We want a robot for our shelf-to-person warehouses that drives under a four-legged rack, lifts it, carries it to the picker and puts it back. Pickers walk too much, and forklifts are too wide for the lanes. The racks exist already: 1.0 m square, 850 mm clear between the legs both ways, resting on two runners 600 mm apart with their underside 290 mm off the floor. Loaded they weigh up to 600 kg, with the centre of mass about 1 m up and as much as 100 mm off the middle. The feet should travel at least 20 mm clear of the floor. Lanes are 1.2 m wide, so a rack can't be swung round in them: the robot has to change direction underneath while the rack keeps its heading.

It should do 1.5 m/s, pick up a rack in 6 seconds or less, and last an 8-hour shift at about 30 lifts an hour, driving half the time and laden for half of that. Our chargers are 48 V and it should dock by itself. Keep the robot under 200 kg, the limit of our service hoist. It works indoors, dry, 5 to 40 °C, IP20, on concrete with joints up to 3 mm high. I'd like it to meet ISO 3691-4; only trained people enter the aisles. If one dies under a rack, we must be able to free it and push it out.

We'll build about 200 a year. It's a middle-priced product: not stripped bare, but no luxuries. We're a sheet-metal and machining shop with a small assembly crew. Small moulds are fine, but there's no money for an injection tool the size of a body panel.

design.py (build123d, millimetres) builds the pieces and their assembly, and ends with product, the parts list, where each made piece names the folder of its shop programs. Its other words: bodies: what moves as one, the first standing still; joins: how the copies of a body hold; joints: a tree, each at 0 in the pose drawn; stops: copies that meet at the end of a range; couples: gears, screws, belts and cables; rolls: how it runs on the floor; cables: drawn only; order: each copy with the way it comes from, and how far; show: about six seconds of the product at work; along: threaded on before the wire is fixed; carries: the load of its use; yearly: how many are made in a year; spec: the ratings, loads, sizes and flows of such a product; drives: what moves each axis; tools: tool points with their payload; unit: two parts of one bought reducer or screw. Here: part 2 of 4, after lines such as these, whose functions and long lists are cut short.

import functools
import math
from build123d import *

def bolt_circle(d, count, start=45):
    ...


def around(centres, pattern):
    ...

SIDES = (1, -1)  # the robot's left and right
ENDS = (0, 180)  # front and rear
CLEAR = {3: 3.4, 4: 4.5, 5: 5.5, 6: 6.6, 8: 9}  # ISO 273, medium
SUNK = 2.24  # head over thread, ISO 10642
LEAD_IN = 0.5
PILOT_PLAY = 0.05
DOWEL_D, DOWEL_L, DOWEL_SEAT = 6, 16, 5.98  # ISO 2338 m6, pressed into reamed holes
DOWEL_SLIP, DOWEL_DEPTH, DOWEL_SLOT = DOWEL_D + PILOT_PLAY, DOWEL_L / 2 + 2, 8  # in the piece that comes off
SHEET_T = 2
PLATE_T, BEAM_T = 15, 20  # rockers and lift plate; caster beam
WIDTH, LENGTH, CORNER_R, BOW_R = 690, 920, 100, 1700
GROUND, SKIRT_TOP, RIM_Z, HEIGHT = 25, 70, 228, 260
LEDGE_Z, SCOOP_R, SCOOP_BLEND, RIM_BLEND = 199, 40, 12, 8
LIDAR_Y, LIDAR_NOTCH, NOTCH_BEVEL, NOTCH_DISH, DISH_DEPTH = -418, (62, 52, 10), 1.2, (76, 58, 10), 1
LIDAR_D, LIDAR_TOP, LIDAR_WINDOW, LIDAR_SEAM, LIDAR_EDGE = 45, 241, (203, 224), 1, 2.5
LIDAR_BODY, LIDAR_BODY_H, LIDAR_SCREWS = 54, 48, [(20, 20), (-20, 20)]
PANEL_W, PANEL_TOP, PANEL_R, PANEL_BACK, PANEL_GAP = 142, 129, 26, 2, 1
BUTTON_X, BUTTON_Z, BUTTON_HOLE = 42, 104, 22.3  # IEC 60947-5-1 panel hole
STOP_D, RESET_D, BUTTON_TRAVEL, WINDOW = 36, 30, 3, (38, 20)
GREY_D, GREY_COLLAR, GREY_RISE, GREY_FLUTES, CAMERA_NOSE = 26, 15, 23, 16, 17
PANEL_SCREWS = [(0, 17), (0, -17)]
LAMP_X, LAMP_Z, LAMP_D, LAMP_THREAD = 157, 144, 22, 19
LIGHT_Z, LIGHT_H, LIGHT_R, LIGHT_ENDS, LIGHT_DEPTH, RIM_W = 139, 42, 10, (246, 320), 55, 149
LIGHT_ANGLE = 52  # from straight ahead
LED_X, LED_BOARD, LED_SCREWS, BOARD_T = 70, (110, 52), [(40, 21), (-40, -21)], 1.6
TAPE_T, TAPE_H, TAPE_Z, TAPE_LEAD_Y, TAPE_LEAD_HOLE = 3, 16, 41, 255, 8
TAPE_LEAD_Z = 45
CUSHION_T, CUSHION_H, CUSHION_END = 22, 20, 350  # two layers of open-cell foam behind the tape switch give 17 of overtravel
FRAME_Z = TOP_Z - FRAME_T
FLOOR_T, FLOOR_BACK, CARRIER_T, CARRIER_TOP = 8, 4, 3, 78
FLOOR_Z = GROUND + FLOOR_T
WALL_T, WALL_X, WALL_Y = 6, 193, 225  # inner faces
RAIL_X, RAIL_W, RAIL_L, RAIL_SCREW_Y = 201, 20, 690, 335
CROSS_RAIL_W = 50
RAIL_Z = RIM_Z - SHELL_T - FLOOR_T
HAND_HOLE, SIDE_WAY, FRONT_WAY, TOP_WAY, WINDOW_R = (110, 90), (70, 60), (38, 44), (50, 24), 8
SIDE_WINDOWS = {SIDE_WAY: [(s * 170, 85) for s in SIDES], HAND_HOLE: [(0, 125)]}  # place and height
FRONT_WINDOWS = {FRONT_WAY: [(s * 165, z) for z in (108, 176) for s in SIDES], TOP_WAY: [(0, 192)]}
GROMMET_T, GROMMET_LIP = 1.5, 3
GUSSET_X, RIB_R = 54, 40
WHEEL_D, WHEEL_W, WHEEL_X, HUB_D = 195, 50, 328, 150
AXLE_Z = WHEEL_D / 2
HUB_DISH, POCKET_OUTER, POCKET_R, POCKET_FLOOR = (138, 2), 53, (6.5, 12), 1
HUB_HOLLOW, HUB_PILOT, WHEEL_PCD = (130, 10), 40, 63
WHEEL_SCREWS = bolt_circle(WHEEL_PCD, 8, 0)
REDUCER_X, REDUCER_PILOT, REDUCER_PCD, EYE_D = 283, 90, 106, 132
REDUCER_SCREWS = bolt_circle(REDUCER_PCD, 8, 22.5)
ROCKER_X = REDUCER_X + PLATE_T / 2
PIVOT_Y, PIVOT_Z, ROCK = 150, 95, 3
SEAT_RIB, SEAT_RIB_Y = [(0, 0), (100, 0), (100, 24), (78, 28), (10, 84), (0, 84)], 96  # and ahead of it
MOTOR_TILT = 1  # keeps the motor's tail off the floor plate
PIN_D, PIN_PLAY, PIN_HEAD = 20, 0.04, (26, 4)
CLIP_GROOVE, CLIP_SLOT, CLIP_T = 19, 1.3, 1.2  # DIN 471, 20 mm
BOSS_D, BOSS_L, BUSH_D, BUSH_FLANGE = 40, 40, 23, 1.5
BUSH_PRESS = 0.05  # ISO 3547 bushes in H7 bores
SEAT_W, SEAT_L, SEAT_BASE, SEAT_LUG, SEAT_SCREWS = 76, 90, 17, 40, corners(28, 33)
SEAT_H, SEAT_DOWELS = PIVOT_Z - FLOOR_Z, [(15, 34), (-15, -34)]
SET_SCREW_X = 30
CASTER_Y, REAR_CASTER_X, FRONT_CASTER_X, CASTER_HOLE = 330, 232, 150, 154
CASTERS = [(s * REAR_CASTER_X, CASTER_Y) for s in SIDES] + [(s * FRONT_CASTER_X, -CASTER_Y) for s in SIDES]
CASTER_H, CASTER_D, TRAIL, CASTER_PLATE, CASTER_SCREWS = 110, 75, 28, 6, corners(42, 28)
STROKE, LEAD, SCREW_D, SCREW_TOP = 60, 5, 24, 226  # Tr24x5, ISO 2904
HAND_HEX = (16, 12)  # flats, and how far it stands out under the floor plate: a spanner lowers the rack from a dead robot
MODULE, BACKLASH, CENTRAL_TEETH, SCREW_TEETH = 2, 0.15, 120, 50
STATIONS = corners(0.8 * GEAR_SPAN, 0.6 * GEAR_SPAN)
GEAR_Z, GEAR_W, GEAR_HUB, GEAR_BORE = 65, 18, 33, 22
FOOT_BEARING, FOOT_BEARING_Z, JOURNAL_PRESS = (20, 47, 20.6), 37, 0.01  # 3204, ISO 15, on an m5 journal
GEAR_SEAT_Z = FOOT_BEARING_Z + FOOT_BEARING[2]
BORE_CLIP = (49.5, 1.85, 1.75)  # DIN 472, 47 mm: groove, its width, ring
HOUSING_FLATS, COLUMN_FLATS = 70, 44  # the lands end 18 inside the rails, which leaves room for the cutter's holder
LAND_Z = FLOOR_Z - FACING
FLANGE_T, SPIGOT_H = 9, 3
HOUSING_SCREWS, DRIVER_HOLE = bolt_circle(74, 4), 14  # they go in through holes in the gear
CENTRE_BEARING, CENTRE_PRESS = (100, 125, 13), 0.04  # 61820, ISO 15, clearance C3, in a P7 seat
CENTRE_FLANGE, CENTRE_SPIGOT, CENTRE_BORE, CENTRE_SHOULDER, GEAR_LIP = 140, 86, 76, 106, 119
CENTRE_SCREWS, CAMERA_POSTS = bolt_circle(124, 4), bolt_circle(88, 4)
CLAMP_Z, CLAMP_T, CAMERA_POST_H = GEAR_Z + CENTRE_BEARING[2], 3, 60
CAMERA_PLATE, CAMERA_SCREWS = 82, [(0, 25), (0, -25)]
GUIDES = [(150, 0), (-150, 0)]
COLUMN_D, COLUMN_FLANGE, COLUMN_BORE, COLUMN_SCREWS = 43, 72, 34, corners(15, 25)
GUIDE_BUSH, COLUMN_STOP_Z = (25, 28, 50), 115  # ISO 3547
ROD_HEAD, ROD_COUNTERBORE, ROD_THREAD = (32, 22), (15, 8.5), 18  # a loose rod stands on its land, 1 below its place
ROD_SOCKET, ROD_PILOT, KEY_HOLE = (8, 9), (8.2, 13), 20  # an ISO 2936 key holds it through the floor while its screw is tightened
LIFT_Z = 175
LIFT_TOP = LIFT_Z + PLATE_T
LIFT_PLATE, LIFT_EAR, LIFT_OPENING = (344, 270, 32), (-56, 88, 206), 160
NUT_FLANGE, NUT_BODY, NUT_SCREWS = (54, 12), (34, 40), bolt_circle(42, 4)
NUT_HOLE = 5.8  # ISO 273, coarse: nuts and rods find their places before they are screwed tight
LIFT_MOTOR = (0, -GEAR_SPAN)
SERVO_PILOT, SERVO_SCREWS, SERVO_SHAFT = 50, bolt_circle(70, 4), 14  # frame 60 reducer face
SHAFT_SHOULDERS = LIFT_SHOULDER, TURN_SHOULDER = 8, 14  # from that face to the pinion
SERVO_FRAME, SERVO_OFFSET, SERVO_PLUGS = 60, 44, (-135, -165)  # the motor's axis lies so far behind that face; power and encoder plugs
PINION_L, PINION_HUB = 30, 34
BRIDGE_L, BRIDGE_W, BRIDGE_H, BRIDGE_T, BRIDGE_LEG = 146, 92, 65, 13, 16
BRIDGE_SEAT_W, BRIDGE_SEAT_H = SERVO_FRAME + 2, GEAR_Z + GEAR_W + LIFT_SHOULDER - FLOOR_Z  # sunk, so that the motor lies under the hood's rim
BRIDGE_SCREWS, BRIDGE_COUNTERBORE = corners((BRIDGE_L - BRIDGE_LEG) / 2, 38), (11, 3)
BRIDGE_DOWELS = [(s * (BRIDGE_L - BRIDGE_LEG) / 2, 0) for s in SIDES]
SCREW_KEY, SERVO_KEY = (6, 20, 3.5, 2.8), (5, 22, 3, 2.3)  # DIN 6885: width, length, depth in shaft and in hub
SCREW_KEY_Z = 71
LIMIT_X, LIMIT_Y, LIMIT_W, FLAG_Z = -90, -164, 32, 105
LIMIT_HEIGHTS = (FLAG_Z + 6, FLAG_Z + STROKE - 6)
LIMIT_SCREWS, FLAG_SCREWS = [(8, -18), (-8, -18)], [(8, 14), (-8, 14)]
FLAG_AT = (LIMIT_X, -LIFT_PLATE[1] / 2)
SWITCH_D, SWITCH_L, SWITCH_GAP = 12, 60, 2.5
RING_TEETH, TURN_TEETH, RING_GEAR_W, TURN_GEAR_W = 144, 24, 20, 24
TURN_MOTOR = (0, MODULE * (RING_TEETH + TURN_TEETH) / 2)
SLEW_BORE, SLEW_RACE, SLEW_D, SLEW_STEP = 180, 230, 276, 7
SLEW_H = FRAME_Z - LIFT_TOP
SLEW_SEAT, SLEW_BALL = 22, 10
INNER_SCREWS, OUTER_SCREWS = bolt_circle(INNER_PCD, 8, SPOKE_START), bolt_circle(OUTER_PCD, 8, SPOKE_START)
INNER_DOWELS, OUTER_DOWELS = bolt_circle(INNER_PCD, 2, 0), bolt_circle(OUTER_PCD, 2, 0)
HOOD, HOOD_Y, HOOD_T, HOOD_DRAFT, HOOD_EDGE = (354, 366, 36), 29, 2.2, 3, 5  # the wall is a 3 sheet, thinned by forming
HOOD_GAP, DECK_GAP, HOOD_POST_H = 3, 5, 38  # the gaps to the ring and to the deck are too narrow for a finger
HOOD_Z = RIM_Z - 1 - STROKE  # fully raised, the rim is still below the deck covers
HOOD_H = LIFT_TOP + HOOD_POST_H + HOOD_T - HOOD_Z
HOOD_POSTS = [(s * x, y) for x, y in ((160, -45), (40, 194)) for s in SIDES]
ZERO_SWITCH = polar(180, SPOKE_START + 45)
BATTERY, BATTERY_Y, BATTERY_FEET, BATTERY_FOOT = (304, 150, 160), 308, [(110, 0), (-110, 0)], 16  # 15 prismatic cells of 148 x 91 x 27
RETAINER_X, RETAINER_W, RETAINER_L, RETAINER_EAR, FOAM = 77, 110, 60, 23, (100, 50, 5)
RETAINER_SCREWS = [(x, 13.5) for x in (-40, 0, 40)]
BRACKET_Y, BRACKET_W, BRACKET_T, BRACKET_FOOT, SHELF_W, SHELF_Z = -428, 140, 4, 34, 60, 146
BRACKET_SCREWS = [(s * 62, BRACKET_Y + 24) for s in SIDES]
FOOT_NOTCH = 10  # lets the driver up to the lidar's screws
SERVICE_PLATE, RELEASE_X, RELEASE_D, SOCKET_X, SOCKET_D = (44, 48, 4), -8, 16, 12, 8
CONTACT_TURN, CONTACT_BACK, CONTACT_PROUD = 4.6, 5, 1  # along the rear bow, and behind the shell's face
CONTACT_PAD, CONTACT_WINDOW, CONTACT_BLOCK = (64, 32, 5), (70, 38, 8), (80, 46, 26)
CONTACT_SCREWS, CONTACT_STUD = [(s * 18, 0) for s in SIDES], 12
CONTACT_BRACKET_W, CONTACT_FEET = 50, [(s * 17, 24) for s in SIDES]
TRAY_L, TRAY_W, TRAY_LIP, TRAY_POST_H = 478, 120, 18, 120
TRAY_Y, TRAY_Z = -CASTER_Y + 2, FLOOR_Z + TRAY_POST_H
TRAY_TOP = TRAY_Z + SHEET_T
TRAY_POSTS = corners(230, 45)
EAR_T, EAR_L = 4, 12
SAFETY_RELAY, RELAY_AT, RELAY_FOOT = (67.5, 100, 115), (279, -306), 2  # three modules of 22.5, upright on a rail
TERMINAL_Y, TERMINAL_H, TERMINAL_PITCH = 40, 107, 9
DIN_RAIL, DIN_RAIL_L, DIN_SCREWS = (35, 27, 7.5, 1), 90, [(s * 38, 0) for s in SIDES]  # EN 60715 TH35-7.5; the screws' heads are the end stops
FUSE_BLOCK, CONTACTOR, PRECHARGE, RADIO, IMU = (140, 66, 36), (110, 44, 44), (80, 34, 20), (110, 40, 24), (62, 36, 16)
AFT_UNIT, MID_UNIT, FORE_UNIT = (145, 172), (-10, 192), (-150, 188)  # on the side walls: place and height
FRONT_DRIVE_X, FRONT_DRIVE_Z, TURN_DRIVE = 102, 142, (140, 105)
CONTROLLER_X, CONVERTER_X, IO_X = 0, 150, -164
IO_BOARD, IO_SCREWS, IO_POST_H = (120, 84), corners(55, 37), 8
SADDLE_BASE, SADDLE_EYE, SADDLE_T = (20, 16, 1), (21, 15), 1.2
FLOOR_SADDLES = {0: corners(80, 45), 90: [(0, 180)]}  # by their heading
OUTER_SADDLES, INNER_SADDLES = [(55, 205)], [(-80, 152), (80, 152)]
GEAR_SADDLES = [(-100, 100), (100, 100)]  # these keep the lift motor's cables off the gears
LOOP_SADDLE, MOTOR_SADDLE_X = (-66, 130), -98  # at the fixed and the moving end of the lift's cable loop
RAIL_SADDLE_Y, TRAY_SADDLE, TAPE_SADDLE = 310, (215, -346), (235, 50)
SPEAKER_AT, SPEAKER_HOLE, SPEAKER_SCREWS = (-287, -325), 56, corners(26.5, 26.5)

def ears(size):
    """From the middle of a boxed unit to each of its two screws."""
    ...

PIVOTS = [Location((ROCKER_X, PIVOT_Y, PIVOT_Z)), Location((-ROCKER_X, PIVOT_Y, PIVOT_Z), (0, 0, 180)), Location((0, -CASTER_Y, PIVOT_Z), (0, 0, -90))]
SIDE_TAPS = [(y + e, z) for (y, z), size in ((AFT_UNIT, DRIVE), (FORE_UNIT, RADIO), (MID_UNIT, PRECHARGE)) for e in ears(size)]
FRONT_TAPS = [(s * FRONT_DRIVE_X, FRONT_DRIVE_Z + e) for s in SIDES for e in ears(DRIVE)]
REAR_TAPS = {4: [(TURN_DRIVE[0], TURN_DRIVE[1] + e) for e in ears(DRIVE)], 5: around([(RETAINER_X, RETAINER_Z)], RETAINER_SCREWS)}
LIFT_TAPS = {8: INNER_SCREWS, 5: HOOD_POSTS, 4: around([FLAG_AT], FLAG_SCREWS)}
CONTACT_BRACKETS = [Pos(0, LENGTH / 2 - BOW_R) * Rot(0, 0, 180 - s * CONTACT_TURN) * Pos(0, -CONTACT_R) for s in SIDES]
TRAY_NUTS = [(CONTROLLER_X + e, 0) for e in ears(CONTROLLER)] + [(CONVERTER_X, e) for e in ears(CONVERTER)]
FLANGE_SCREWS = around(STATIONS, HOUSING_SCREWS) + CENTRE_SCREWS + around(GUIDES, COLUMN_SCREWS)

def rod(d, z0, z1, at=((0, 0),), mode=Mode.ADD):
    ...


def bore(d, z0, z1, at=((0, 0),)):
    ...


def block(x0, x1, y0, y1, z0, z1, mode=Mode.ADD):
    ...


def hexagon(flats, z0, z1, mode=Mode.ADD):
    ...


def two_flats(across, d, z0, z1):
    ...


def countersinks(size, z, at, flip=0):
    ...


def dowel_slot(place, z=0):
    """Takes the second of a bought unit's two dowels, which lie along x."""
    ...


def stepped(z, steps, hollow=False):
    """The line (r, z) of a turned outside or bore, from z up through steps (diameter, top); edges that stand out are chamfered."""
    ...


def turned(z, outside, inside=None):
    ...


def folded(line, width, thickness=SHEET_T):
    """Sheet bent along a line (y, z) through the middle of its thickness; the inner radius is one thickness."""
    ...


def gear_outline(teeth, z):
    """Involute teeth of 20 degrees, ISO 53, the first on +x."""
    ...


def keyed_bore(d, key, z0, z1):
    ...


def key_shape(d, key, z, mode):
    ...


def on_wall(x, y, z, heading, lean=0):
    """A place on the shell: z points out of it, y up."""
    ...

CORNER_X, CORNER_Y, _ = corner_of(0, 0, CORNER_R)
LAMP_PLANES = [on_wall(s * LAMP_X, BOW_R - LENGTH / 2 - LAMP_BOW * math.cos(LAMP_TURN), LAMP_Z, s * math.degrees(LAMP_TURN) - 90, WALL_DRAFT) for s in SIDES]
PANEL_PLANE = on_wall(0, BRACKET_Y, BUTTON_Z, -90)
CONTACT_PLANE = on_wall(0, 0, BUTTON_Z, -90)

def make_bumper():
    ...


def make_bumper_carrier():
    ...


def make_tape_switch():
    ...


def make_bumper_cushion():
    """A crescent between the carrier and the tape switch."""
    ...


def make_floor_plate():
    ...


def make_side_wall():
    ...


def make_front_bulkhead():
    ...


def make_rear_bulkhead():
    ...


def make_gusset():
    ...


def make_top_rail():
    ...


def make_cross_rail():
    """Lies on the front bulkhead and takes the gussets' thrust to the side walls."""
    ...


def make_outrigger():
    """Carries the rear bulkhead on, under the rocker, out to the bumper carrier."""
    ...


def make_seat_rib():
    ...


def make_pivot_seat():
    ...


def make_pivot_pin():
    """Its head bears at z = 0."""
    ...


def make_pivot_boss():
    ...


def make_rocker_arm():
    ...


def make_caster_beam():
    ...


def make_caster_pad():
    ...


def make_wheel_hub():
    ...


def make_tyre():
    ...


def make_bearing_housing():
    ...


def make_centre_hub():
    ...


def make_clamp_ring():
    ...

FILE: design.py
def make_central_gear():
    with BuildPart() as gear:
        extrude(gear_outline(CENTRAL_TEETH, 0), GEAR_W)
        with BuildSketch(Plane.XZ):
            Polygon((0, 0), *stepped(0, [(CENTRE_BEARING[1] - CENTRE_PRESS, CENTRE_BEARING[2]), (GEAR_LIP, GEAR_W)], hollow=True), (0, GEAR_W), align=None)
        revolve(axis=Axis.Z, mode=Mode.SUBTRACT)
    return gear.part


def keyed_gear(teeth, width, hub, length, shaft, key):
    """Teeth from z = 0 up, the hub below them."""
    with BuildPart() as gear:
        extrude(gear_outline(teeth, 0), width)
        rod(hub, width - length, 0)
        keyed_bore(shaft, key, width - length, width)
    return gear.part


def make_screw_gear():
    with BuildPart() as gear:
        add(keyed_gear(SCREW_TEETH, GEAR_W, GEAR_HUB, GEAR_Z + GEAR_W - GEAR_SEAT_Z, GEAR_BORE, SCREW_KEY))
        bore(DRIVER_HOLE, 0, GEAR_W, HOUSING_SCREWS)
    return gear.part


def make_lift_pinion():
    return keyed_gear(SCREW_TEETH, GEAR_W, PINION_HUB, PINION_L, SERVO_SHAFT, SERVO_KEY)


def make_turn_pinion():
    return keyed_gear(TURN_TEETH, TURN_GEAR_W, PINION_HUB, PINION_L, SERVO_SHAFT, SERVO_KEY)


def make_motor_bridge():
    with BuildPart() as bridge:
        block(-BRIDGE_L / 2, BRIDGE_L / 2, -BRIDGE_W / 2, BRIDGE_W / 2, 0, BRIDGE_H)
        block(BRIDGE_LEG - BRIDGE_L / 2, BRIDGE_L / 2 - BRIDGE_LEG, -BRIDGE_W, BRIDGE_W, 0, BRIDGE_H - BRIDGE_T, Mode.SUBTRACT)
        bore(SERVO_PILOT, 0, BRIDGE_H)
        block(-BRIDGE_SEAT_W / 2, BRIDGE_SEAT_W / 2, -BRIDGE_W, BRIDGE_W, BRIDGE_SEAT_H, BRIDGE_H, Mode.SUBTRACT)
        countersinks(5, BRIDGE_H - BRIDGE_T, SERVO_SCREWS, flip=180)
        bore(CLEAR[6], 0, BRIDGE_H, BRIDGE_SCREWS)
        bore(BRIDGE_COUNTERBORE[0], BRIDGE_H - BRIDGE_COUNTERBORE[1], BRIDGE_H, BRIDGE_SCREWS)
        bore(DOWEL_SLIP, 0, DOWEL_DEPTH, BRIDGE_DOWELS)
    return bridge.part


def make_guide_column():
    top = LIFT_Z - LAND_Z
    with BuildPart() as column:
        turned(0, [(COLUMN_FLANGE, FLANGE_T), (COLUMN_D, top)], [(COLUMN_BORE, COLUMN_STOP_Z - LAND_Z), (GUIDE_BUSH[0] + 1, top - GUIDE_BUSH[2]), (GUIDE_BUSH[1], top)])
        two_flats(COLUMN_FLATS, COLUMN_FLANGE, 0, FLANGE_T)
        bore(CLEAR[6], 0, FLANGE_T, COLUMN_SCREWS)
    return column.part


def make_guide_rod():
    """Its end face bears on the lift plate at z = 0; its head ends the stroke."""
    head = COLUMN_STOP_Z - STROKE - LIFT_Z
    foot = head - ROD_HEAD[1]
    with BuildPart() as guide:
        turned(foot, [(ROD_HEAD[0], head), (GUIDE_BUSH[0] - PILOT_PLAY, 0)])
        bore(8, -ROD_THREAD, 0)
        bore(ROD_PILOT[0], foot, foot + ROD_PILOT[1])
        hexagon(ROD_SOCKET[0], foot, foot + ROD_SOCKET[1], Mode.SUBTRACT)
    return guide.part


def make_lift_plate():
    left, right, reach = LIFT_EAR
    with BuildPart() as plate:
        with BuildSketch():
            RectangleRounded(*LIFT_PLATE)
            with Locations(((left + right) / 2, reach / 2)):
                RectangleRounded(right - left, reach, 20)
        extrude(amount=PLATE_T)
        bore(LIFT_OPENING, 0, PLATE_T)
        bore(SCREW_D + 2, 0, PLATE_T, STATIONS)
        bore(SERVO_PILOT, 0, PLATE_T, [TURN_MOTOR])
        bore(CLEAR[5], 0, PLATE_T, around([TURN_MOTOR], SERVO_SCREWS))
        bore(NUT_HOLE, 0, PLATE_T, around(STATIONS, NUT_SCREWS))
        bore(CLEAR[8], 0, PLATE_T, GUIDES)
        bore(ROD_COUNTERBORE[0], PLATE_T - ROD_COUNTERBORE[1], PLATE_T, GUIDES)
        bore(DOWEL_SLIP, 0, PLATE_T, INNER_DOWELS[:1])
        extrude(dowel_slot(INNER_DOWELS[1], PLATE_T), -DOWEL_DEPTH, mode=Mode.SUBTRACT)
        for size, places in LIFT_TAPS.items():
            bore(size, 0, PLATE_T, places)
        bore(SWITCH_D, 0, PLATE_T, [ZERO_SWITCH])  # M12x1
    return plate.part


def hood_body(wall=0, below=0):
    """The hood as one solid; with a wall, the room inside it."""
    grown = below * math.tan(math.radians(HOOD_DRAFT)) - wall
    with BuildPart() as body:
        with BuildSketch(Plane.XY.offset(-below)):
            with Locations((0, HOOD_Y)):
                RectangleRounded(HOOD[0] + 2 * grown, HOOD[1] + 2 * grown, HOOD[2] + grown)
        extrude(amount=HOOD_H - wall + below, taper=HOOD_DRAFT)
        fillet(body.edges().group_by(Axis.Z)[-1], HOOD_EDGE - wall)
    return body.part


def make_lift_hood():
    """Covers ring gear, pinion and screws, and fills the deck's opening over the whole stroke."""
    with BuildPart() as hood:
        add(hood_body())
        add(hood_body(HOOD_T), mode=Mode.SUBTRACT)
        bore(SLEW_D + 2 * HOOD_GAP, 0, HOOD_H)
        bore(SWITCH_D + HOOD_GAP, 0, HOOD_H, [ZERO_SWITCH])
        bore(CLEAR[6], 0, HOOD_H, HOOD_POSTS)
    return hood.part


# Sheet metal

MID, BRACKET_MID = SHEET_T / 2, BRACKET_T / 2
FLAG_LINE = [(24, -MID), (-MID, -MID), (-MID, FLAG_Z - LIFT_Z)]
LIMIT_LINE = [(-28, MID), (-MID, MID), (-MID, LIMIT_HEIGHTS[1] + 14 - FLOOR_Z)]
BRACKET_LINE = [(BRACKET_Y + BRACKET_FOOT, FLOOR_Z + BRACKET_MID), (BRACKET_Y + BRACKET_MID, FLOOR_Z + BRACKET_MID),
                (BRACKET_Y + BRACKET_MID, SHELF_Z - BRACKET_MID), (LIDAR_Y + LIDAR_BODY / 2, SHELF_Z - BRACKET_MID)]
TRAY_LINE = [(MID - TRAY_W / 2, -TRAY_LIP), (MID - TRAY_W / 2, MID), (TRAY_W / 2 - MID, MID), (TRAY_W / 2 - MID, -TRAY_LIP)]
RETAINER_LINE = [(RETAINER_L, MID), (MID, MID), (MID, RETAINER_EAR)]
CONTACT_LINE = [(BRACKET_FOOT, FLOOR_Z + BRACKET_MID), (BRACKET_MID, FLOOR_Z + BRACKET_MID), (BRACKET_MID, BUTTON_Z + CONTACT_BLOCK[1] / 2)]


def make_limit_flag():
    with BuildPart() as flag:
        folded(FLAG_LINE, LIMIT_W)
        bore(CLEAR[4], -SHEET_T, 0, FLAG_SCREWS)
    return flag.part


def make_limit_bracket():
    with BuildPart() as bracket:
        folded(LIMIT_LINE, LIMIT_W)
        bore(CLEAR[5], 0, SHEET_T, LIMIT_SCREWS)
        with BuildSketch(Plane.XZ):
            with Locations(*[(0, z - FLOOR_Z) for z in LIMIT_HEIGHTS]):
                Circle(SWITCH_D / 2 + 0.25)
        extrude(amount=SHEET_T, mode=Mode.SUBTRACT)
    return bracket.part


def make_lidar_bracket():
    with BuildPart() as bracket:
        folded(BRACKET_LINE, BRACKET_W, BRACKET_T)
        for s in SIDES:
            block(s * SHELF_W / 2, s * BRACKET_W, BRACKET_Y, 0, PANEL_TOP, SHELF_Z, Mode.SUBTRACT)
        block(-SHELF_W / 2, SHELF_W / 2, BRACKET_Y + BRACKET_FOOT - FOOT_NOTCH, 0, FLOOR_Z, FLOOR_Z + BRACKET_T, Mode.SUBTRACT)
        with BuildSketch(PANEL_PLANE):
            RectangleRounded(*WINDOW, 1)
            with Locations(*[(s * BUTTON_X, 0) for s in SIDES]):
                Circle(BUTTON_HOLE / 2)
            with Locations(*PANEL_SCREWS):
                Circle(CLEAR[3] / 2)
        extrude(amount=-BRACKET_T, mode=Mode.SUBTRACT)
        bore(CLEAR[5], FLOOR_Z, FLOOR_Z + BRACKET_T, BRACKET_SCREWS)
        bore(CLEAR[4], SHELF_Z - BRACKET_T, SHELF_Z, around([(0, LIDAR_Y)], LIDAR_SCREWS))
    return bracket.part


def make_contact_bracket():
    with BuildPart() as bracket:
        folded(CONTACT_LINE, CONTACT_BRACKET_W, BRACKET_T)
        with BuildSketch(CONTACT_PLANE):
            Circle(CONTACT_STUD / 2 + 1)
            with Locations(*CONTACT_SCREWS):
                Circle(CLEAR[4] / 2)
        extrude(amount=-BRACKET_T, mode=Mode.SUBTRACT)
        bore(CLEAR[5], FLOOR_Z, FLOOR_Z + BRACKET_T, CONTACT_FEET)
    return bracket.part


def make_service_plate():
    """Carries the brake release and its socket behind the rear panel's window."""
    with BuildPart() as plate:
        with BuildSketch():
            RectangleRounded(*SERVICE_PLATE)
        extrude(amount=EAR_T)
        bore(RELEASE_D + 0.2, 0, EAR_T, [(RELEASE_X, 0)])
        bore(SOCKET_D + 0.2, 0, EAR_T, [(SOCKET_X, 0)])
        bore(CLEAR[3], 0, EAR_T, PANEL_SCREWS)
    return plate.part


def make_tray():
    with BuildPart() as tray:
        folded(TRAY_LINE, TRAY_L)
        bore(CLEAR[5], 0, SHEET_T, TRAY_POSTS)
        bore(5.4, 0, SHEET_T, TRAY_NUTS)  # self-clinching nuts M4
        bore(4.2, 0, SHEET_T, around([(IO_X, 0)], IO_SCREWS))  # self-clinching standoffs M3
    return tray.part


def make_battery_retainer():
    """Holds the pack down on its feet, from the rear bulkhead."""
    with BuildPart() as retainer:
        folded(RETAINER_LINE, RETAINER_W)
        with BuildSketch(Plane.XZ):
            with Locations(*RETAINER_SCREWS):
                Circle(CLEAR[6] / 2)
        extrude(amount=-SHEET_T, mode=Mode.SUBTRACT)
    return retainer.part


def make_camera_plate():
    with BuildPart() as plate:
        with BuildSketch():
            RectangleRounded(CAMERA_PLATE, CAMERA_PLATE, 8)
        extrude(amount=SHEET_T)
        bore(CLEAR[5], 0, SHEET_T, CAMERA_POSTS)
        bore(CLEAR[4], 0, SHEET_T, CAMERA_SCREWS)
    return plate.part


def bare_board(size, screws):
    with BuildPart() as board:
        Box(*size, BOARD_T, align=(Align.CENTER, Align.CENTER, Align.MIN))
        bore(3.2, 0, BOARD_T, screws)
    return board.part


def make_led_board():
    return bare_board(LED_BOARD, LED_SCREWS)


def make_io_board():
    return bare_board(IO_BOARD, IO_SCREWS)


# Bought units


def servo(plane, frame, length):
    """A square servo motor out of a plane: flange, stator, brake and encoder cap."""
    for start, end, bevel in ((0, 0.08, 0.08), (0.08, 0.55, 0.2), (0.55, 0.82, 0.12), (0.82, 1, 0.24)):
        with BuildSketch(plane.offset(start * length)) as section:
            Rectangle(frame, frame)
            chamfer(section.vertices(), bevel * frame)
        extrude(section.sketch, (end - start) * length)


def make_drive_gearmotor():
    """The output is z, the mounting face z = 0; the motor lies toward -y."""
    with BuildPart() as case:
        rod(100, -80, -18)
        turned(-18, [(122, 0), (REDUCER_PILOT - PILOT_PLAY, 13)])
        with Locations((0, -60, -40)):
            Cylinder(36, 60, rotation=(90, 0, 0))
        servo(Plane((0, -90, -40), z_dir=(0, -1, 0)), 80, 155)
        for y in (-185, -225):
            block(-11, 11, y - 11, y + 11, -2, 14)  # power and encoder plugs
        bore(70.2, -10, 13)
        bore(8, -17, 0, REDUCER_SCREWS)
    return case.part


FLANGE_FACE = WHEEL_X - WHEEL_W / 2 + HUB_HOLLOW[1] - REDUCER_X


def make_drive_flange():
    with BuildPart() as flange:
        turned(-9.9, [(70, 14), (80, FLANGE_FACE), (HUB_PILOT - PILOT_PLAY, FLANGE_FACE + 5)])
        bore(6, FLANGE_FACE - 13, FLANGE_FACE, WHEEL_SCREWS)
    return flange.part


def make_angle_gearmotor(plug_side):
    """The output is z, the mounting face z = 0; the motor lies toward -x."""
    with BuildPart() as case:
        with BuildSketch() as section:
            Rectangle(SERVO_FRAME, SERVO_FRAME)
            chamfer(section.vertices(), 3)
        extrude(amount=-SERVO_OFFSET - SERVO_FRAME / 2)
        turned(-1, [(SERVO_PILOT - PILOT_PLAY, 4)])
        with Locations((-45, 0, -SERVO_OFFSET)):
            Cylinder(27, 30, rotation=(0, 90, 0))
        servo(Plane((-58, 0, -SERVO_OFFSET), z_dir=(-1, 0, 0)), SERVO_FRAME, 126)
        for x in SERVO_PLUGS:
            block(x - 9, x + 9, plug_side * 28, plug_side * 44, -SERVO_OFFSET - 9, 9 - SERVO_OFFSET)
        bore(20.2, -10, 4)
        bore(5, -13, 0, SERVO_SCREWS)
    return case.part


SERVO_JOURNAL = PINION_L - 0.5  # short of the pinion's face, so that the washer clamps it


def make_gearmotor_shaft(shoulder):
    tip = shoulder + SERVO_JOURNAL
    with BuildPart() as shaft:
        turned(-9.9, [(20, shoulder), (SERVO_SHAFT - 0.02, tip)])
        key_shape(SERVO_SHAFT, SERVO_KEY, shoulder + PINION_L / 2, Mode.SUBTRACT)
        bore(5, tip - 12, tip)
    return shaft.part


def make_key(d, key):
    with BuildPart() as feather:
        key_shape(d, key, 0, Mode.ADD)
    return feather.part


def make_lead_screw():
    """Heights are over the ground."""
    collar = GEAR_Z + GEAR_W
    with BuildPart() as screw:
        turned(FLOOR_Z, [(PIN_D, FOOT_BEARING_Z - CLIP_SLOT), (CLIP_GROOVE, FOOT_BEARING_Z), (FOOT_BEARING[0] + JOURNAL_PRESS, GEAR_SEAT_Z + 1), (GEAR_BORE - 0.02, collar), (30, collar + 6), (SCREW_D, SCREW_TOP)])
        hexagon(HAND_HEX[0], GROUND - HAND_HEX[1], FLOOR_Z)
        key_shape(GEAR_BORE, SCREW_KEY, SCREW_KEY_Z, Mode.SUBTRACT)
    return screw.part


def make_lead_nut():
    with BuildPart() as nut:
        turned(-NUT_BODY[1], [(NUT_BODY[0], -NUT_FLANGE[1]), (NUT_FLANGE[0], 0)], [(SCREW_D + 0.1, 0)])
        bore(5, -NUT_FLANGE[1], 0, NUT_SCREWS)
    return nut.part


def make_ring(inner, outer, height):
    with BuildPart() as ring:
        rod(outer, 0, height)
        bore(inner, 0, height)
    return ring.part


def make_bearing_ring(size, outer):
    d, big, width = size
    land = (big - d) * 0.3
    with BuildPart() as ring:
        if outer:
            turned(0, [(big, width)], [(big - land, 1), (d + land + 0.2, width - 1), (big - land, width)])
        else:
            turned(0, [(d + land, width)], [(d, width)])
    return ring.part


def make_slewing_inner():
    with BuildPart() as ring:
        turned(0, [(SLEW_RACE - 0.2, SLEW_H - SLEW_STEP)], [(SLEW_BORE, SLEW_H - SLEW_STEP)])
        with Locations((0, 0, SLEW_H / 2)):
            Torus(SLEW_RACE / 2, SLEW_BALL / 2)  # the row of balls
        bore(CLEAR[8], 0, SLEW_H, INNER_SCREWS)
        bore(15, SLEW_SEAT, SLEW_H, INNER_SCREWS)
        bore(DOWEL_SEAT, 0, DOWEL_L / 2, INNER_DOWELS)
    return ring.part


def make_slewing_outer():
    with BuildPart() as ring:
        extrude(gear_outline(RING_TEETH, SLEW_STEP), RING_GEAR_W)
        rod(SLEW_D, SLEW_STEP, SLEW_H)
        bore(SLEW_RACE, 0, SLEW_H)
        with Locations((0, 0, SLEW_H / 2)):
            Torus(SLEW_RACE / 2, SLEW_BALL / 2 + 0.1, mode=Mode.SUBTRACT)
        bore(8, SLEW_H - 18, SLEW_H, OUTER_SCREWS)
        bore(DOWEL_SEAT, SLEW_H - DOWEL_L / 2, SLEW_H, OUTER_DOWELS)
    return ring.part


def make_flanged_bush():
    with BuildPart() as bush:
        rod(BUSH_D + BUSH_PRESS, -15, 0)
        chamfer(bush.edges().sort_by(Axis.Z)[0], LEAD_IN)
        rod(30, 0, BUSH_FLANGE)
        Hole(PIN_D / 2)
    return bush.part


def make_guide_bush():
    inner, outer, length = GUIDE_BUSH
    with BuildPart() as bush:
        turned(0, [(outer + BUSH_PRESS, length)], [(inner, length)])
    return bush.part


def make_circlip(inner, outer, thickness, lugs):
    with BuildPart() as clip:
        with BuildSketch():
            Circle(outer / 2)
            Circle(inner / 2, mode=Mode.SUBTRACT)
            with Locations(*[(s * 4.4, -math.sqrt(lugs**2 - 4.4**2)) for s in SIDES]):
                Circle(2.4)
                Circle(1, mode=Mode.SUBTRACT)
            Rectangle(4.4, outer, align=(Align.CENTER, Align.MAX), mode=Mode.SUBTRACT)
        extrude(amount=thickness)
    return clip.part


def make_caster_plate():
    with BuildPart() as plate:
        with BuildSketch():
            RectangleRounded(104, 78, 10)
        extrude(amount=-CASTER_PLATE)
        rod(70, -18, 0)
        bore(40.2, -18, -8)
        bore(CLEAR[8], -CASTER_PLATE, 0, CASTER_SCREWS)
    return plate.part


CASTER_AXLE = CASTER_D / 2 - CASTER_H


def make_caster_fork():
    with BuildPart() as fork:
        rod(40, -20, -8.1)
        rod(66, -28, -18.2)
        with BuildSketch(Plane.YZ):
            Polygon((-26, -26), (TRAIL - 13, CASTER_AXLE - 9), (TRAIL + 16, CASTER_AXLE), (28, -26), align=None)
            with Locations((TRAIL, CASTER_AXLE)):
                Circle(16)
                Circle(7.6, mode=Mode.SUBTRACT)
        extrude(amount=8.8, both=True)
    return fork.part


def make_caster_wheels():
    with BuildPart() as wheels:
        for s in SIDES:
            rod(CASTER_D, s * 9, s * 33)
        fillet(wheels.edges().filter_by(GeomType.CIRCLE), 4)
        for s in SIDES:
            bore(52, s * 29, s * 33)
        rod(15, -32, 32)
    return wheels.part


def make_boxed_unit(size, sockets=(), fins=0):
    """An electric unit on a base with two ears along x; sockets (x, side, width) stand on its long faces."""
    length, width, height = size
    with BuildPart() as unit:
        with BuildSketch():
            RectangleRounded(length - 2 * EAR_L, width, 3)
        extrude(amount=height)
        with BuildSketch():
            RectangleRounded(length, width, 3)
        extrude(amount=EAR_T)
        bore(CLEAR[4], 0, EAR_T, [(x, 0) for x in ears(size)])
        if fins:
            with Locations((0, 0, height)):
                with GridLocations((length - 3 * EAR_L) / fins, 0, fins, 1):
                    Box(4, width, 10, mode=Mode.SUBTRACT)
        for x, side, wide in sockets:
            block(x - wide / 2, x + wide / 2, side * width / 2, side * (width / 2 + 4), height / 2 - 6, height / 2 + 6)
    return unit.part


def make_din_rail():
    brim, crown, height, wall = DIN_RAIL
    half = DIN_RAIL_L / 2
    with BuildPart() as rail:
        block(-half, half, -crown / 2, crown / 2, 0, height)
        block(-half, half, -brim / 2, brim / 2, height - wall, height)
        block(-half, half, wall - crown / 2, crown / 2 - wall, wall, height, Mode.SUBTRACT)
        bore(CLEAR[4], 0, wall, DIN_SCREWS)
    return rail.part


def make_safety_relay():
    """Its rail lies along x on z = 0."""
    (width, length, height), (brim, _, seat, wall) = SAFETY_RELAY, DIN_RAIL
    x, top = width / 2, RELAY_FOOT + height
    with BuildPart() as relay:
        block(-x, x, -length / 2, length / 2, RELAY_FOOT, top)
        for s in SIDES:
            block(-x, x, s * 5, s * brim / 2, RELAY_FOOT, seat, Mode.SUBTRACT)
            block(-x, x, s * (brim / 2 + 1.5), s * (brim / 2 + 4), RELAY_FOOT, 24, Mode.SUBTRACT)  # frees the sprung latch
            block(-x, x, s * (brim / 2 - 1), s * brim / 2, seat, 24, Mode.SUBTRACT)
            with BuildSketch(Plane.YZ):
                Polygon(*[(s * y, z) for y, z in ((brim / 2, RELAY_FOOT), (brim / 2, seat - wall), (brim / 2 - 0.7, seat - wall))][::s], align=None)
            extrude(amount=x, both=True)
            block(-x, x, s * (TERMINAL_Y - 10), s * length, TERMINAL_H - 12, top, Mode.SUBTRACT)
            with Locations(*[(k * width / 3, s * TERMINAL_Y, TERMINAL_H - 6) for k in (-1, 0, 1)]):
                Box(width / 3 - 1, 16, 12)  # plug-in terminals
    return relay.part


def make_radio():
    with BuildPart() as radio:
        add(make_boxed_unit(RADIO))
        with Locations(*[(RADIO[0] / 2 - EAR_L + 35, s * 13, 16) for s in SIDES]):
            Cylinder(4, 70, rotation=(0, 90, 0))  # antennas
    return radio.part

def make_battery():
    length, width, height = BATTERY
    with BuildPart() as pack:
        with BuildSketch():
            RectangleRounded(length, width, 8)
        extrude(amount=height)
        fillet(pack.edges().group_by(Axis.Z)[-1], 4)
        rod(BATTERY_FOOT, -5, 0, BATTERY_FEET)
        block(-7, 7, -50, 50, height, height + 22)  # handle
        block(-7, 7, -42, 42, height, height + 16, Mode.SUBTRACT)
        block(-140, -16, -68, 36, height, height + 22)  # housing of the BMS
        block(-148, -140, -48, -14, height - 4, height + 14)  # power plug
        block(-70, -46, width / 2, width / 2 + 5, 22, 38)  # charging plug
        block(4, 16, width / 2, width / 2 + 5, 30, 40)  # plug of the power switch
    return pack.part


def make_foam_pad():
    with BuildPart() as pad:
        Box(*FOAM, align=(Align.CENTER, Align.CENTER, Align.MAX))
    return pad.part


def make_lidar():
    with BuildPart() as lidar:
        with BuildSketch():
            RectangleRounded(LIDAR_BODY, LIDAR_BODY, 6)
        extrude(amount=LIDAR_BODY_H)
        low, high, top = (z - SHELF_Z for z in (*LIDAR_WINDOW, LIDAR_TOP))
        turned(LIDAR_BODY_H - 1, [(LIDAR_D + 4, LEDGE_Z + 2 - SHELF_Z), (LIDAR_D, low), (LIDAR_D - 1, high - LIDAR_SEAM), (LIDAR_D - 1 - 2 * LIDAR_SEAM, high + 1)])
        rod(LIDAR_D, high, top)  # cap
        fillet(lidar.edges().sort_by(Axis.Z)[-1], LIDAR_EDGE)
        block(-LIDAR_BODY / 2 - 4, LIDAR_BODY / 2 + 4, 2, 14, 23, 35)  # plugs: Ethernet on one side, field outputs and inputs on the other
        bore(4, 0, 10, LIDAR_SCREWS)
    return lidar.part


def make_floor_camera():
    with BuildPart() as camera:
        with BuildSketch():
            RectangleRounded(46, 60, 5)
        extrude(amount=-36)
        rod(44, -48, -36)  # ring light
        bore(24, -48, -44)
        bore(4, -12, 0, CAMERA_SCREWS)
    return camera.part


def make_obstacle_camera():
    """Sits behind the front panel's window; z = 0 is the bracket's outer face."""
    with BuildPart() as unit:
        block(-WINDOW[0] / 2 - 2, WINDOW[0] / 2 + 2, -12, 12, -28, -BRACKET_T)
        block(-6, 6, -22, 22, -BRACKET_T - EAR_T, -BRACKET_T)
        block(0.5 - WINDOW[0] / 2, WINDOW[0] / 2 - 0.5, 0.5 - WINDOW[1] / 2, WINDOW[1] / 2 - 0.5, -BRACKET_T, CAMERA_NOSE)
        bore(CLEAR[3], -BRACKET_T - EAR_T, 0, PANEL_SCREWS)
    return unit.part


def make_charging_block():
    """Its back is z = 0."""
    with BuildPart() as holder:
        with BuildSketch():
            RectangleRounded(*CONTACT_BLOCK[:2], 4)
        extrude(amount=CONTACT_BLOCK[2])
        rod(CONTACT_STUD, -CONTACT_STUD, 0)  # the terminal in its boot
        bore(4, 0, 10, CONTACT_SCREWS)
    return holder.part


def make_charging_pad():
    with BuildPart() as pad:
        with BuildSketch():
            RectangleRounded(*CONTACT_PAD)
        extrude(amount=CONTACT_PROUD)
    return pad.part


def make_release_body():
    with BuildPart() as body:
        turned(-24, [(RELEASE_D - 2, -12), (RELEASE_D, 0), (RELEASE_D + 2, 5)])
        bore(10.2, 0, 5)
    return body.part


def make_release_cap():
    with BuildPart() as cap:
        turned(BUTTON_TRAVEL, [(10, 5 + BUTTON_TRAVEL), (RELEASE_D - 1, 13)])
    return cap.part


def make_service_socket():
    with BuildPart() as socket:
        turned(-16, [(SOCKET_D - 1, -10), (SOCKET_D, 0), (SOCKET_D + 3, 2)])
        bore(5.7, -8, 2)
        rod(2, -8, 0)
    return socket.part


def make_button_body(collar):
    with BuildPart() as body:
        turned(-34, [(20, -14), (22, 0), (RESET_D, collar)])
        bore(18.2, 0, collar)
    return body.part


def make_button_head(d, low, high, flutes=0):
    with BuildPart() as head:
        rod(d, low, high)
        chamfer(head.edges().sort_by(Axis.Z)[-1], d / 9)
        fillet(head.edges().sort_by(Axis.Z)[-1], d / 12)
        if flutes:
            bore(2, low, high, bolt_circle(d + 0.5, flutes, 180 / flutes))
        rod(18, BUTTON_TRAVEL, low)
    return head.part


def make_lamp_body():
    with BuildPart() as lamp:
        turned(-26, [(16, -14), (LAMP_THREAD, 0), (LAMP_D, 2)])
        bore(17, 0.5, 2)
    return lamp.part


def make_lamp_lens():
    with BuildPart() as lens:
        rod(17, 0.5, 3)
        fillet(lens.edges().sort_by(Axis.Z)[-1], 1)
    return lens.part


def make_proximity_switch():
    """Its face is z = 0."""
    with BuildPart() as switch:
        turned(-SWITCH_L, [(9, 6 - SWITCH_L), (SWITCH_D, 0)])
    return switch.part


def make_loudspeaker():
    with BuildPart() as speaker:
        with BuildSketch():
            RectangleRounded(66, 66, 7)
        extrude(amount=EAR_T)
        with Locations((0, 0, EAR_T)):
            Cone(29, 21, 15, align=(Align.CENTER, Align.CENTER, Align.MIN))
        rod(45, 19, 33)
        Cone(27, 9, 14, align=(Align.CENTER, Align.CENTER, Align.MIN), mode=Mode.SUBTRACT)
        bore(CLEAR[4], 0, EAR_T, SPEAKER_SCREWS)
    return speaker.part


def make_grommet_strip(size):
    """A rubber channel laid round the edge of a cable window."""
    def outline(grown):
        with BuildSketch() as window:
            RectangleRounded(size[0] + 2 * grown, size[1] + 2 * grown, WINDOW_R + grown)
        return window.sketch

    with BuildPart() as strip:
        extrude(outline(GROMMET_LIP), WALL_T / 2 + GROMMET_T, both=True)
        extrude(outline(GROMMET_LIP), WALL_T / 2, both=True, mode=Mode.SUBTRACT)
        extrude(outline(0), WALL_T / 2, both=True)
        extrude(outline(-GROMMET_T), WALL_T, both=True, mode=Mode.SUBTRACT)
    return strip.part


def make_lead_grommet():
    with BuildPart() as grommet:
        turned(-CARRIER_T + 0.2, [(TAPE_LEAD_HOLE + 0.4, 0), (12, 2)], [(3.2, 2)])
    return grommet.part


def make_wire_saddle():
    """The cables pass along y."""
    (width, height), base = SADDLE_EYE, SADDLE_BASE[2]
    with BuildPart() as saddle:
        with BuildSketch(Plane.XZ):
            with Locations((0, base + height / 2)):
                RectangleRounded(width + 2 * SADDLE_T, height + 2 * SADDLE_T, 2 * SADDLE_T)
                RectangleRounded(width, height, SADDLE_T, mode=Mode.SUBTRACT)
        extrude(amount=2.5, both=True)
        split(bisect_by=Plane.XY)
        Box(*SADDLE_BASE, align=(Align.CENTER, Align.CENTER, Align.MIN))
    return saddle.part


# Fasteners

CAP_HEAD = {3: (5.5, 2.5), 4: (7, 3), 5: (8.5, 4), 6: (10, 5), 8: (13, 6)}  # ISO 4762: head, key


@functools.cache
def make_cap_screw(d, length):
    with BuildPart() as screw:
        rod(d, -length, 0)
        rod(CAP_HEAD[d][0], 0, d)
        hexagon(CAP_HEAD[d][1], 0.45 * d, d, Mode.SUBTRACT)
    return screw.part


@functools.cache
def make_sunk_screw(d, length):
    with BuildPart() as screw:
        rod(d, -length, 0)
        Cone(d / 2, SUNK * d / 2, (SUNK - 1) * d / 2, align=(Align.CENTER, Align.CENTER, Align.MAX))
        hexagon(CAP_HEAD[d][1] - 1, -0.44 * d, 0, Mode.SUBTRACT)
    return screw.part


def make_button_screw(length):
    """ISO 7380 M5."""
    with BuildPart() as screw:
        rod(9.5, 0, 2.75)
        fillet(screw.edges().sort_by(Axis.Z)[-1], 2.3)
        rod(5, -length, 0)
        hexagon(3, 0.8, 2.75, Mode.SUBTRACT)
    return screw.part


def make_tapping_screw(length):
    with BuildPart() as screw:
        rod(5.5, 0, 2.4)
        fillet(screw.edges().sort_by(Axis.Z)[-1], 1)
        rod(2.9, 2.3 - length, 0)
        with Locations((0, 0, -length)):
            Cone(0.3, 1.45, 2.3, align=(Align.CENTER, Align.CENTER, Align.MIN))
        hexagon(2, 1.1, 2.4, Mode.SUBTRACT)
    return screw.part


def make_nut(d, flats, height):
    with BuildPart() as nut:
        hexagon(flats, 0, height)
        bore(d, 0, height)
    return nut.part


def make_hex_standoff(height, stud):
    with BuildPart() as standoff:
        hexagon(8, 0, height)
        rod(5, -stud, 0)
        bore(5, height - 12, height)
    return standoff.part


def make_clinch_nut():
    with BuildPart() as nut:
        rod(5.4, -0.9, 0)
        rod(7.9, 0, 2)
        Hole(2)
    return nut.part


def make_set_screw(length):
    """ISO 4026 M6."""
    with BuildPart() as screw:
        turned(-length, [(6, 0)])
        hexagon(3, -3.9, 0, Mode.SUBTRACT)
    return screw.part


@functools.cache
def make_dowel():
    with BuildPart() as dowel:
        turned(0, [(DOWEL_D, DOWEL_L)])
    return dowel.part


# Places

FLIP = Rot(180, 0, 0)


def at(points, z, turn=Location()):
    return [Pos(x, y, z) * turn for x, y in points]


def within(parents, children):
    return [parent * child for parent in parents for child in children]


def copies(piece, places):
    return [place * piece for place in places]


def in_mesh(centre, wheel_teeth, teeth):
    """A pinion at centre, turned so that its teeth lie in the gaps of the wheel on the robot's axis."""
    heading = math.degrees(math.atan2(centre[1], centre[0]))
    return Pos(*centre, 0) * Rot(0, 0, heading + 180 + (heading * wheel_teeth + 180) / teeth)


def over_screws(place):
    """A screw gear turned on by whole teeth until its holes stand over the housing's screws."""
    turns = [place * Rot(0, 0, 360 * k / SCREW_TEETH) for k in range(SCREW_TEETH)]
    return max(turns, key=lambda turn: max(turn.x_axis.direction))


def up(z):
    return [Pos(0, 0, z)]


BOTH_ENDS = [Rot(0, 0, end) for end in ENDS]
PIN_AXES = within(PIVOTS, [Rot(0, -90, 0)])
REDUCERS = [Location((s * REDUCER_X, 0, AXLE_Z), (-MOTOR_TILT, s * 90, 0)) for s in SIDES]
WHEELS = within(REDUCERS, up(WHEEL_X - REDUCER_X))
SCREW_AXES = [over_screws(in_mesh(centre, CENTRAL_TEETH, SCREW_TEETH)) for centre in STATIONS]
LIFT_FACE = Location((*LIFT_MOTOR, FLOOR_Z + BRIDGE_SEAT_H), (0, 180, 0))
TURN_FACE = Location((*TURN_MOTOR, LIFT_Z))
LIFT_AXIS, TURN_AXIS = in_mesh(LIFT_MOTOR, CENTRAL_TEETH, SCREW_TEETH), in_mesh(TURN_MOTOR, RING_TEETH, TURN_TEETH)
SERVO_AXES = [LIFT_AXIS * Pos(0, 0, FLOOR_Z + BRIDGE_SEAT_H) * FLIP, TURN_AXIS * Pos(0, 0, LIFT_Z)]
PINION_SEATS = [axis * Pos(0, 0, shoulder) for axis, shoulder in zip(SERVO_AXES, SHAFT_SHOULDERS)]
LIGHTS = within(BOTH_ENDS, [Location((s * CORNER_X, -CORNER_Y, LIGHT_Z), (0, 0, s * LIGHT_ANGLE - 90)) for s in SIDES])
LED_BOARDS = within(LIGHTS, [Plane.YZ.offset(LED_X - BOARD_T).location])
LAMPS = within(BOTH_ENDS, [plane.location for plane in LAMP_PLANES])
PANELS = within(BOTH_ENDS, [PANEL_PLANE.location])
STOPS, GREY_BUTTONS = (within(PANELS, [Pos(s * BUTTON_X, 0, 0)]) for s in SIDES)
RELEASE, SOCKET = (PANELS[1] * Pos(x, 0, -BRACKET_T) for x in (RELEASE_X, SOCKET_X))
CONTACTS = within(CONTACT_BRACKETS, [CONTACT_PLANE.location])
LIMITS = [Location((LIMIT_X, LIMIT_Y, z), (-90, 0, 0)) for z in LIMIT_HEIGHTS]
ON_TRAY = [Pos(0, TRAY_Y, TRAY_TOP)]
IO_POSTS = around([(IO_X, TRAY_Y)], IO_SCREWS)
OUTER_X, OUTER_Y = WALL_X + WALL_T, WALL_Y + WALL_T


def on_side(s, y, z):
    return on_wall(s * OUTER_X, y, z, 90 - 90 * s).location


def on_front(x, z):
    return on_wall(x, -OUTER_Y, z, -90).location


def on_rear(x, z):
    return on_wall(x, WALL_Y, z, -90).location


DRIVES = [on_side(1, *AFT_UNIT), on_rear(*TURN_DRIVE) * Rot(0, 0, -90)] + [on_front(s * FRONT_DRIVE_X, FRONT_DRIVE_Z) * Rot(0, 0, s * 90) for s in SIDES]
WALL_SCREWS = [on_side(1, *tap) for tap in SIDE_TAPS[:4]] + [on_side(-1, *tap) for tap in SIDE_TAPS] + [on_front(*tap) for tap in FRONT_TAPS] + [on_rear(*tap) for tap in REAR_TAPS[4]]
GUSSETS = [Plane((s * GUSSET_X, -OUTER_Y, FLOOR_Z), (0, -1, 0), (-1, 0, 0)).location for s in SIDES]
OUTRIGGERS, SEAT_RIBS = ([Plane((s * OUTER_X, y, FLOOR_Z), (s, 0, 0), (0, -s, 0)).location for s in SIDES] for y in (WALL_Y + WALL_T / 2, SEAT_RIB_Y))
SIDE_GROMMETS = [on_side(s, *place) for s in SIDES for place in SIDE_WINDOWS[SIDE_WAY]]
FRONT_GROMMETS = [on_front(*place) for place in FRONT_WINDOWS[FRONT_WAY]]
TOP_GROMMETS = [on_front(*place) for place in FRONT_WINDOWS[TOP_WAY]]
LEAD_GROMMETS = [on_wall(WIDTH / 2 - FLOOR_BACK - CARRIER_T, s * TAPE_LEAD_Y, TAPE_LEAD_Z, 180).location for s in (-1, 1)]
LEVEL, INWARD = Rot(0, 0, 90), Pos(0, 0, -WALL_T) * FLIP
SADDLES = [
    *[("Floor plate-1", place) for heading, points in FLOOR_SADDLES.items() for place in at(points, FLOOR_Z, Rot(0, 0, heading))],
    *[(f"Side wall-{k}", on_side(s, *point) * LEVEL) for k, s in enumerate(SIDES, 1) for point in OUTER_SADDLES],
    *[("Side wall-1", on_side(1, *point) * INWARD * LEVEL) for point in GEAR_SADDLES],
    *[(f"Side wall-{k}", on_side(s, *point) * INWARD * LEVEL) for k, s in enumerate(SIDES, 1) for point in INNER_SADDLES],
    ("Rear bulkhead-1", on_rear(*LOOP_SADDLE)),
    ("Outrigger-1", on_wall(TAPE_SADDLE[0], OUTER_Y, TAPE_SADDLE[1], 90).location * LEVEL),
    *[(f"Top rail-{k}", Pos(s * RAIL_X, RAIL_SADDLE_Y, RAIL_Z) * FLIP) for k, s in enumerate(SIDES, 1)],
    ("Tray-1", Pos(*TRAY_SADDLE, TRAY_TOP) * LEVEL),
    ("Turn gearmotor-1", on_wall(MOTOR_SADDLE_X, TURN_MOTOR[1] + SERVO_FRAME / 2, LIFT_Z - SERVO_OFFSET, 90).location * LEVEL),
]

if __name__ == "__main__":
    assembly = Compound(children=[
        Pos(0, 0, GROUND) * make_floor_plate(),  # Floor plate-1
        *copies(make_side_wall(), [Plane.YZ.offset(x).location for x in (WALL_X, -OUTER_X)]),  # Side wall
        Plane.XZ.offset(WALL_Y).location * make_front_bulkhead(),  # Front bulkhead-1
        Plane.XZ.offset(-OUTER_Y).location * make_rear_bulkhead(),  # Rear bulkhead-1
        *copies(make_gusset(), GUSSETS),  # Gusset
        *copies(make_top_rail(), [Pos(s * RAIL_X, 0, RAIL_Z) for s in SIDES]),  # Top rail
        Pos(0, -WALL_Y - CROSS_RAIL_W / 2, RAIL_Z) * make_cross_rail(),  # Cross rail-1
        *copies(make_outrigger(), OUTRIGGERS),  # Outrigger
        *copies(make_seat_rib(), SEAT_RIBS),  # Seat rib
        *copies(make_bumper_carrier(), BOTH_ENDS),  # Bumper carrier
        *copies(make_bumper_cushion(), within(BOTH_ENDS, up(SKIRT_TOP - 2 * CUSHION_H) + up(SKIRT_TOP - CUSHION_H))),  # Bumper cushion
        *copies(make_tape_switch(), BOTH_ENDS),  # Tape switch
        *copies(make_bumper(), BOTH_ENDS),  # Bumper
        *copies(make_grommet_strip(SIDE_WAY), within(SIDE_GROMMETS, up(-WALL_T / 2))),  # Side grommet
        *copies(make_grommet_strip(FRONT_WAY), within(FRONT_GROMMETS, up(-WALL_T / 2))),  # Front grommet
        *copies(make_grommet_strip(TOP_WAY), within(TOP_GROMMETS, up(-WALL_T / 2))),  # Top grommet
        *copies(make_lead_grommet(), LEAD_GROMMETS),  # Lead grommet
        *copies(make_wire_saddle(), [place for _, place in SADDLES]),  # Wire saddle

        *copies(make_pivot_seat(), PIVOTS),  # Pivot seat
        *copies(make_dowel(), within(PIVOTS, at(SEAT_DOWELS, -SEAT_H - DOWEL_L / 2))),  # Seat dowel
        *copies(make_cap_screw(8, 25), within(PIVOTS, at(SEAT_SCREWS, SEAT_BASE - SEAT_H))),  # Seat screw
        *copies(make_pivot_pin(), within(PIN_AXES, up(-SEAT_W / 2))),  # Pivot pin
        *copies(make_circlip(CLIP_GROOVE, 24, CLIP_T, 12), within(PIN_AXES, up(SEAT_W / 2 + 0.4))),  # Pin circlip
        *copies(make_set_screw(10), within(PIVOTS, [Pos(SET_SCREW_X, 0, 10 + (PIN_D - PIN_PLAY) / 2)])),  # Pin set screw
        *copies(make_pivot_boss(), PIN_AXES),  # Pivot boss
        *copies(make_flanged_bush(), within(PIN_AXES, [Pos(0, 0, BOSS_L / 2), FLIP * Pos(0, 0, BOSS_L / 2)])),  # Pivot bush
        *copies(make_rocker_arm(), [Pos(s * ROCKER_X, PIVOT_Y, PIVOT_Z) * Plane.YZ.location for s in SIDES]),  # Rocker arm
        Location((0, -CASTER_Y, PIVOT_Z), (90, 0, 0)) * make_caster_beam(),  # Caster beam-1
        *copies(make_caster_pad(), [Location((x, y, CASTER_H), (0, 0, 0 if x > 0 else 180)) for x, y in CASTERS]),  # Caster pad
        *copies(make_caster_plate(), at(CASTERS, CASTER_H)),  # Caster plate
        *copies(make_caster_fork(), at(CASTERS, CASTER_H)),  # Caster fork
        *copies(make_caster_wheels(), at(around(CASTERS, [(0, TRAIL)]), CASTER_D / 2, Rot(0, 90, 0))),  # Caster wheel
        *copies(make_cap_screw(8, 16), at(around(CASTERS, CASTER_SCREWS), CASTER_H - CASTER_PLATE, FLIP)),  # Caster screw, thread lock
        *copies(make_drive_gearmotor(), REDUCERS),  # Drive gearmotor
        *copies(make_drive_flange(), REDUCERS),  # Drive flange
        *copies(make_cap_screw(8, 25), within(REDUCERS, at(REDUCER_SCREWS, PLATE_T))),  # Reducer screw
        *copies(make_wheel_hub(), WHEELS),  # Wheel hub
        *copies(make_tyre(), WHEELS),  # Tyre
        *copies(make_cap_screw(6, 25), within(WHEELS, at(WHEEL_SCREWS, POCKET_FLOOR))),  # Wheel screw

        *copies(make_bearing_housing(), at(STATIONS, LAND_Z)),  # Bearing housing
        Pos(0, 0, LAND_Z) * make_centre_hub(),  # Centre hub-1
        *copies(make_guide_column(), at(GUIDES, LAND_Z)),  # Guide column
        *copies(make_cap_screw(6, 16), at(FLANGE_SCREWS, LAND_Z + FLANGE_T)),  # Flange screw
        *copies(make_guide_bush(), at(GUIDES, LIFT_Z - GUIDE_BUSH[2])),  # Guide bush
        *copies(make_guide_rod(), at(GUIDES, LIFT_Z)),  # Guide rod
        *copies(make_bearing_ring(FOOT_BEARING, outer=True), at(STATIONS, FOOT_BEARING_Z)),  # Foot bearing outer
        *copies(make_bearing_ring(FOOT_BEARING, outer=False), at(STATIONS, FOOT_BEARING_Z)),  # Foot bearing inner
        *copies(make_circlip(41.5, BORE_CLIP[0], BORE_CLIP[2], 20), at(STATIONS, GEAR_SEAT_Z)),  # Bore circlip
        *copies(make_lead_screw(), SCREW_AXES),  # Lead screw
        *copies(make_lead_nut(), at(STATIONS, LIFT_Z)),  # Lead nut
        *copies(make_key(GEAR_BORE, SCREW_KEY), within(SCREW_AXES, up(SCREW_KEY_Z))),  # Gear key
        *copies(make_screw_gear(), within(SCREW_AXES, up(GEAR_Z))),  # Screw gear
        *copies(make_circlip(CLIP_GROOVE, 24, CLIP_T, 12), at(STATIONS, FOOT_BEARING_Z - CLIP_T)),  # Shaft circlip
        Pos(0, 0, GEAR_Z) * make_bearing_ring(CENTRE_BEARING, outer=False),  # Centre bearing inner-1
        Pos(0, 0, GEAR_Z) * make_bearing_ring(CENTRE_BEARING, outer=True),  # Centre bearing outer-1
        Pos(0, 0, GEAR_Z) * make_central_gear(),  # Central gear-1
        Pos(0, 0, CLAMP_Z) * make_clamp_ring(),  # Clamp ring-1
        Pos(*LIFT_MOTOR, FLOOR_Z) * make_motor_bridge(),  # Motor bridge-1
        LIFT_FACE * make_angle_gearmotor(-1),  # Lift gearmotor-1
        SERVO_AXES[0] * make_gearmotor_shaft(LIFT_SHOULDER),  # Lift motor shaft-1
        *copies(make_sunk_screw(5, 16), within([LIFT_FACE], at(SERVO_SCREWS, BRIDGE_SEAT_H - BRIDGE_H + BRIDGE_T))),  # Lift motor screw
        LIFT_AXIS * Pos(0, 0, GEAR_Z) * make_lift_pinion(),  # Lift pinion-1
        *copies(make_dowel(), at(around([LIFT_MOTOR], BRIDGE_DOWELS), GROUND)),  # Bridge dowel
        *copies(make_cap_screw(6, 70), at(around([LIFT_MOTOR], BRIDGE_SCREWS), FLOOR_Z + BRIDGE_H - BRIDGE_COUNTERBORE[1])),  # Floor screw
        Pos(0, 0, LIFT_Z) * make_lift_plate(),  # Lift plate-1
        *copies(make_cap_screw(5, 25), at(around(STATIONS, NUT_SCREWS), LIFT_TOP)),  # Lift plate screw
        *copies(make_cap_screw(8, 20), at(GUIDES, LIFT_TOP - ROD_COUNTERBORE[1])),  # Rod screw
        Pos(*FLAG_AT, LIFT_Z) * make_limit_flag(),  # Limit flag-1
        *copies(make_cap_screw(4, 10), at(around([FLAG_AT], FLAG_SCREWS), LIFT_Z - SHEET_T, FLIP)),  # Flag screw
        Pos(LIMIT_X, LIMIT_Y, FLOOR_Z) * make_limit_bracket(),  # Limit bracket-1
        *copies(make_proximity_switch(), within(LIMITS, up(FLAG_AT[1] - SHEET_T - SWITCH_GAP - LIMIT_Y)) + at([ZERO_SWITCH], FRAME_Z - 2 * SWITCH_GAP)),  # Proximity switch
        *copies(make_nut(SWITCH_D, 17, 4), within(LIMITS, up(0) + up(-SHEET_T - 4)) + at([ZERO_SWITCH], LIFT_TOP)),  # Switch nut

        TURN_FACE * make_angle_gearmotor(1),  # Turn gearmotor-1
        SERVO_AXES[1] * make_gearmotor_shaft(TURN_SHOULDER),  # Turn motor shaft-1
        *copies(make_cap_screw(5, 25), within([TURN_FACE], at(SERVO_SCREWS, PLATE_T))),  # Turn motor screw
        PINION_SEATS[1] * Pos(0, 0, PINION_L - TURN_GEAR_W) * make_turn_pinion(),  # Turn pinion-1
        *copies(make_key(SERVO_SHAFT, SERVO_KEY), within(PINION_SEATS, up(PINION_L / 2))),  # Pinion key
        *copies(make_ring(CLEAR[5], 18, 2), within(PINION_SEATS, up(PINION_L))),  # Pinion washer
        *copies(make_cap_screw(5, 10), within(PINION_SEATS, up(PINION_L + 2))),  # Pinion screw, thread lock
        *copies(make_hex_standoff(HOOD_POST_H, 10), at(HOOD_POSTS, LIFT_TOP)),  # Hood standoff
        Pos(0, 0, HOOD_Z) * make_lift_hood(),  # Lift hood-1
        *copies(make_button_screw(10), at(HOOD_POSTS, HOOD_Z + HOOD_H)),  # Hood screw
        *copies(make_dowel(), at(INNER_DOWELS, LIFT_TOP - DOWEL_L / 2) + at(OUTER_DOWELS, FRAME_Z - DOWEL_L / 2)),  # Ring dowel
        Pos(0, 0, LIFT_TOP) * make_slewing_inner(),  # Slewing ring inner-1
        Pos(0, 0, LIFT_TOP) * make_slewing_outer(),  # Slewing ring gear-1
        *copies(make_cap_screw(8, 35), at(INNER_SCREWS, LIFT_TOP + SLEW_SEAT)),  # Slewing screw
